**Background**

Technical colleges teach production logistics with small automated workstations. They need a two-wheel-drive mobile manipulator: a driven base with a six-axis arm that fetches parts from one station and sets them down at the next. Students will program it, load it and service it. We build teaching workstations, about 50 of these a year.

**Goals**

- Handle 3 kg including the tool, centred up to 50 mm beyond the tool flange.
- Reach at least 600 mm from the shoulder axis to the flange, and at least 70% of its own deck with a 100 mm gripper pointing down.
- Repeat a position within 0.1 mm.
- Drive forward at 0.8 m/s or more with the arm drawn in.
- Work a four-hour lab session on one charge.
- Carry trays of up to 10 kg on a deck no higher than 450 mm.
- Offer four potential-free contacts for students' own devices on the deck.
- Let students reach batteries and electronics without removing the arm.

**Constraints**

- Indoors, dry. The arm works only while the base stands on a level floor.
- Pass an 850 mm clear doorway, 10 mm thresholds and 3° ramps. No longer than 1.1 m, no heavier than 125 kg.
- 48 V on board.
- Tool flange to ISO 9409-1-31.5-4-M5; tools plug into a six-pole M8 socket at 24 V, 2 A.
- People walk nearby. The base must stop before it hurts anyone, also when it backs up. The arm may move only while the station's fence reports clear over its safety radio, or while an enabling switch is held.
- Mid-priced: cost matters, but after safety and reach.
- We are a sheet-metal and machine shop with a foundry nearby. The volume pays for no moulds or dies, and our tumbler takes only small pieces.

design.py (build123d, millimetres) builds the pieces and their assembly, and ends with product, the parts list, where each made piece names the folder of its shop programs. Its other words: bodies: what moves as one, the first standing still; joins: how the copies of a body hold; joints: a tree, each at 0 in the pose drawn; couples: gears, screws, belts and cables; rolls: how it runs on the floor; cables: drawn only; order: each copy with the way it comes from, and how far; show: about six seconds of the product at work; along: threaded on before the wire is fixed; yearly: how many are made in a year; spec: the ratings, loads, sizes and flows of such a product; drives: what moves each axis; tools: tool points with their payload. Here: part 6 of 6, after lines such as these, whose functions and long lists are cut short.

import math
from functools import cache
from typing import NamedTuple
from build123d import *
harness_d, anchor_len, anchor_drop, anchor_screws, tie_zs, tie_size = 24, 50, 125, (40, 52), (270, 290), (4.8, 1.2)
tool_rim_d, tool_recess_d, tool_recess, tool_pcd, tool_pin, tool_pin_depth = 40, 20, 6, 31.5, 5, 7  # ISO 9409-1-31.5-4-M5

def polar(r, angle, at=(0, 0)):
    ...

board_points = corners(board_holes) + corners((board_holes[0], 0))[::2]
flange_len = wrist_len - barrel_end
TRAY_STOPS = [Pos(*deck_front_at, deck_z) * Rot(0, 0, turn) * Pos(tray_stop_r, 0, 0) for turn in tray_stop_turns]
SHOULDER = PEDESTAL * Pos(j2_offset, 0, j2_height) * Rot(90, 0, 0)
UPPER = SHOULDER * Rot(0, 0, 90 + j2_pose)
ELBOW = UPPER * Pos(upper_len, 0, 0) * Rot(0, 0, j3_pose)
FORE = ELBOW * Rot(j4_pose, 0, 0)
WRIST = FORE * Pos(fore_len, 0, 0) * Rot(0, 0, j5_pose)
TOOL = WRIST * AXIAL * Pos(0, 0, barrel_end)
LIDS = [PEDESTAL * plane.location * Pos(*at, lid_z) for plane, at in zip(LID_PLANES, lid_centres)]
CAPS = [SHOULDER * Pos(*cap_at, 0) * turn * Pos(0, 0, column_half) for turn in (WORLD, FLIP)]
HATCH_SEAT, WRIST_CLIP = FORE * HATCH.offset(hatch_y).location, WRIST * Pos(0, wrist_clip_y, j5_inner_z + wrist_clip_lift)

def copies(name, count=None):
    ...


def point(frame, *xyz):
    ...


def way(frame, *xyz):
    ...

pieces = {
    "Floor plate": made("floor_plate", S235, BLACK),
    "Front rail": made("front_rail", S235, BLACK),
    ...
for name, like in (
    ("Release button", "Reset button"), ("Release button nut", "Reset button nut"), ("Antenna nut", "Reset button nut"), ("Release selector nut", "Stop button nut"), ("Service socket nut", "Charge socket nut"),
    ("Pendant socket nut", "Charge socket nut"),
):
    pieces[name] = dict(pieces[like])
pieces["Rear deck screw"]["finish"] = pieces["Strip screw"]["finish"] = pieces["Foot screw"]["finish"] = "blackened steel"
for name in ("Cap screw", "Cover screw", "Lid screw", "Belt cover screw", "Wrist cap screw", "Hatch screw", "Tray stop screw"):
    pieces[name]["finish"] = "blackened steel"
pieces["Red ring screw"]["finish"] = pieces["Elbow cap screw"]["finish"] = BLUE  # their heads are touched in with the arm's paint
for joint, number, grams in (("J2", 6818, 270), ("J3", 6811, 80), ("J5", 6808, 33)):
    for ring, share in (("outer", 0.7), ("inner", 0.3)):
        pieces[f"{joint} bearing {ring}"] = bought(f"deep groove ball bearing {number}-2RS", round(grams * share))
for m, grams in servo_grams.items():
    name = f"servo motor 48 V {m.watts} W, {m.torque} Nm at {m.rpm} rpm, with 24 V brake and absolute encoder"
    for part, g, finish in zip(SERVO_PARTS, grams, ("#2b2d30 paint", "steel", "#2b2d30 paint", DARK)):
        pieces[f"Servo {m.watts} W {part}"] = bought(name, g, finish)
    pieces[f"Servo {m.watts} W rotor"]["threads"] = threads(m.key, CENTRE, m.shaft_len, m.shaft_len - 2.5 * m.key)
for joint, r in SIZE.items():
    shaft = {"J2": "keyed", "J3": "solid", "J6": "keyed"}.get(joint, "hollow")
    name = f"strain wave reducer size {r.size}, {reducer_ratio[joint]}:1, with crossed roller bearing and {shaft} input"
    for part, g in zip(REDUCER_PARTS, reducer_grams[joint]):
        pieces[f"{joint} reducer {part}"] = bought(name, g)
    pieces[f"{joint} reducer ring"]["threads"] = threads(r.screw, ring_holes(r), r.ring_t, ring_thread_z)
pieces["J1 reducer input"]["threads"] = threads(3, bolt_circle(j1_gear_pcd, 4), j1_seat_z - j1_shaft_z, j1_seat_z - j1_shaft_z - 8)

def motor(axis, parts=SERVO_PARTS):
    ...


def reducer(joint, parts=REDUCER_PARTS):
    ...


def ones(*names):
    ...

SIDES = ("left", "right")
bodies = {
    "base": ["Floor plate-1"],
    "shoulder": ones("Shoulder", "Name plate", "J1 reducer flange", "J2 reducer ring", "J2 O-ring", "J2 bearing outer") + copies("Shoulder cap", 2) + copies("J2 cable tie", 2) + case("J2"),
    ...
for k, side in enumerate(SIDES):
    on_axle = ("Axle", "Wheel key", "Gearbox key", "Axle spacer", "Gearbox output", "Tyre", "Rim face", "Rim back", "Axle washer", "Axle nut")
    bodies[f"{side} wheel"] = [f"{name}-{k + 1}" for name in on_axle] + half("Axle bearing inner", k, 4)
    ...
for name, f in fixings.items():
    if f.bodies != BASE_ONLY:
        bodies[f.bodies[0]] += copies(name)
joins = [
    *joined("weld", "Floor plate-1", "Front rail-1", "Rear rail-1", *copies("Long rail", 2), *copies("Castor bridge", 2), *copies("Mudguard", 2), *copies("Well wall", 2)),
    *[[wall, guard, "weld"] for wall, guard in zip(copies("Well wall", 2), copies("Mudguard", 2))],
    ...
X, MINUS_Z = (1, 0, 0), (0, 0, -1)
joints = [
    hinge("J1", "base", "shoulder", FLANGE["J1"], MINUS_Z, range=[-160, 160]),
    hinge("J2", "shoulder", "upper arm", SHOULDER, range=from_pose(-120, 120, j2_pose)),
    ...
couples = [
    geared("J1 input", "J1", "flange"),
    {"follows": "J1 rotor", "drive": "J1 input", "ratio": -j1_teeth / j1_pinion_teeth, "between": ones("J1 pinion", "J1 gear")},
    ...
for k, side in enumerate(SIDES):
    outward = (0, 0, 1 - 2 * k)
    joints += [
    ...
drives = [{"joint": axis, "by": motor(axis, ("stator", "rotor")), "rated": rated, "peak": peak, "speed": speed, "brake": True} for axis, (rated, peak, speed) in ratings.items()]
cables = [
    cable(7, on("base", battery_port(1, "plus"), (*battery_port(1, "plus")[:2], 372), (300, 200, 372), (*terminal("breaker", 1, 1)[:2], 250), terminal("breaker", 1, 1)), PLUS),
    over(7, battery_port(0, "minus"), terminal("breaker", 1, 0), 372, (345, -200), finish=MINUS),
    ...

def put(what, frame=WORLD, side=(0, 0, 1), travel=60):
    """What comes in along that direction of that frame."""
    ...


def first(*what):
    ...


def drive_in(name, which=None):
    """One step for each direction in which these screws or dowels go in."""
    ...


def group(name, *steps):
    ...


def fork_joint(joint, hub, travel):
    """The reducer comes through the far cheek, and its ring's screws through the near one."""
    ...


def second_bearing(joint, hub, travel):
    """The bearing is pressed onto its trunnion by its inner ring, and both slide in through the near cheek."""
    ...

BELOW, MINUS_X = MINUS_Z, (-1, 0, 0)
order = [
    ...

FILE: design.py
    group(
        "forearm",
        first("Forearm-1"),
        put(reducer("J4"), FORE, MINUS_X, 45),
        *drive_in("J4 flange screw"),
        put("J4 O-ring-1", FORE, MINUS_X, 25),
        put("J4 gear-1", FORE, MINUS_X, 20),
        *drive_in("J4 gear screw"),
        group("red ring", first("Red ring-1"), put("J4 stop pin-1", ELBOW, X, 15), put("Red ring dowel-1", ELBOW, MINUS_X, 15)),
        put("@red ring", FORE, MINUS_X, 30),
        *drive_in("J4 ring screw"),
        group("neck", first("J4 motor flange-1"), put("J4 cable tube-1", ELBOW, X, 30)),
        put("@neck", FORE, MINUS_X, 70),
        *drive_in("Red ring screw"),
        group("J4 motor", first(*motor("J4")), put("J4 pinion-1", ELBOW, X, 25), *drive_in("J4 pinion screw")),
        put("@J4 motor", ELBOW, MINUS_X, 30),
        *drive_in("J4 motor screw"),
        put("Elbow anchor-1", ELBOW, MINUS_X, 20),
        *drive_in("Elbow anchor screw"),
        {"put": ["Forearm anchor-1"], "path": [way(FORE, 0, 5, 0), way(FORE, 14, 0, 0), way(FORE, 0, 55, 0)]},
        *drive_in("Forearm anchor screw"),
    ),
    put("@forearm", FORE, X, 110),
    *drive_in("Neck screw"),
    put("Wrist-1", FORE, X, 110),
    *fork_joint("J5", FORE, 45),
    # the J6 leads are plugged to their motor on the bench, go down the barrel ahead of it, and are clipped in the hub before the trunnion closes it
    group("J6 drive", first(*motor("J6")), put("J6 motor flange-1", WRIST, X, 20), *drive_in("J6 motor screw"), put(reducer("J6"), WRIST, X, 20), *drive_in("J6 shaft screw")),
    put("@J6 drive", WRIST, X, 120),
    *drive_in("J6 flange screw"),
    put("Wrist clip spacer-1", WRIST, travel=65),
    {"put": ["Wrist clip-1"], "path": [way(WRIST, 0, -20, 0), way(WRIST, 0, 0, 60)]},
    *drive_in("Wrist clip screw"),
    *second_bearing("J5", FORE, 45),
    put("J5 anchor-1", FORE, travel=20),
    *drive_in("J5 anchor screw"),
    group(
        "J5 drive", first(*motor("J5")), put("J5 motor plate-1", FORE, MINUS_Z, 20), *drive_in("J5 motor screw"), put("J5 motor pulley-1", FORE, MINUS_Z, 15),
        *drive_in("J5 motor pulley screw"),
    ),
    put("@J5 drive", FORE, MINUS_Z, 100),
    {"put": ["J5 belt-1"], "in_place": "wound"},  # an endless belt, laid over both pulleys and tightened by sliding the motor plate
    *drive_in("J5 plate screw"),
    put("J6 seal-1", WRIST, X, 15),
    put("J6 O-ring-1", WRIST, X, 5),
    put("Tool flange-1", WRIST, X, 10),
    *drive_in("Tool flange screw"),
    put("Plug plate-1", UPPER, travel=20),
    put(copies("Harness clip", 2) + copies("J3 connector", 2), UPPER, travel=25),
    *drive_in("Clip screw"),
    put(copies("J5 connector", 2), FORE, travel=20),
    {"put": copies("J3 connector tie", 2) + copies("Harness tie", 3) + ones("J5 connector tie"), "in_place": "tied"},
    put("Elbow cap-1", ELBOW, (*polar(1, 192), 0), 60),
    *drive_in("Elbow cap screw"),
    group("hatch", first("Forearm hatch-1"), put("Tool socket-1", HATCH_SEAT, travel=12)),
    put("@hatch", HATCH_SEAT, travel=15),
    *drive_in("Hatch screw"),
    put("Wrist cap-1", FORE, travel=25),
    *drive_in("Wrist cap screw"),
    put("Belt cover-1", FORE, MINUS_Z, 25),
    *drive_in("Belt cover screw"),
    put("Cable cover-1", UPPER, travel=25),
    put("Drive cover-1", UPPER, MINUS_Z, 25),
    *drive_in("Cover screw"),
    *[put(f"Shoulder cap-{k + 1}", place, travel=10) for k, place in enumerate(CAPS)],
    *drive_in("Cap screw"),
    put("Name plate-1", SHOULDER, X, 10),
    *[step for n, lid in enumerate(LIDS, 1) for step in (group(f"lid {n}", first(f"Box lid-{n}"), put(f"Encoder cells-{n}", lid, MINUS_Z, 10)), put(f"@lid {n}", lid, travel=30))],
    *drive_in("Lid screw"),
    {"put": copies("Cable tie", len(tie_zs)), "in_place": "tied"},
    put("Rear deck-1", side=X, travel=360),
    put("Front deck-1", travel=20),
    *drive_in("Rear deck screw"),
    *drive_in("Front deck screw"),
    put(ones("Seam strip", "Board plate", "Deck grommet") + copies("Tray stop", len(TRAY_STOPS)), travel=20),
    *drive_in("Strip screw"),
    *drive_in("Tray stop screw"),
    put(copies("Board spacer", len(board_points)), travel=10),
    put("Relay board-1", travel=20),
    *drive_in("Board screw"),
]

product = {
    "name": "Two-wheel-drive mobile manipulator",
    "yearly": 50,
    "pieces": pieces,
    "bodies": bodies,
    "joins": joins,
    "joints": joints,
    "couples": couples,
    "drives": drives,
    "tools": [{"on": "Tool flange-1", "at": point(TOOL, 0, 0, flange_len), "payload_kg": 3}],
    "rolls": {"along": [-1, 0, 0], "wheels": [[f"{side} {axis}", f"{tread}-{k + 1}"] for axis, tread in (("wheel", "Tyre"), ("castor wheel", "Castor wheel")) for k, side in enumerate(SIDES)]},
    "cables": cables,
    "order": order,
    "show": [
        {"move": {"roll": 500}, "seconds": 1.2},
        {"move": {"J1": -90, "J2": 25, "J3": -35, "J4": 40, "J5": 83, "J6": 90}, "seconds": 1.2},
        {"move": {"J2": -10, "J3": -20, "J5": 103}, "seconds": 0.6},
        {"move": {"J1": 150, "J2": -22, "J3": 20, "J5": 75, "J6": -180}, "seconds": 2},
        {"move": {"J2": 3, "J3": 44, "J5": 26}, "seconds": 0.8},
        {"move": {"J2": -22, "J3": 20, "J5": 75}, "seconds": 0.6},
        {"move": {"J1": 0, "J2": 0, "J3": 0, "J4": 0, "J5": 0, "J6": 0}, "seconds": 1.4},
        {"move": {"roll": 700}, "seconds": 1},
    ],
    "spec": {
        "grams": 100000,
        "volts": 48,
        "mates": [["Tool flange-1", f"PCD {tool_pcd}"]],
    },
}
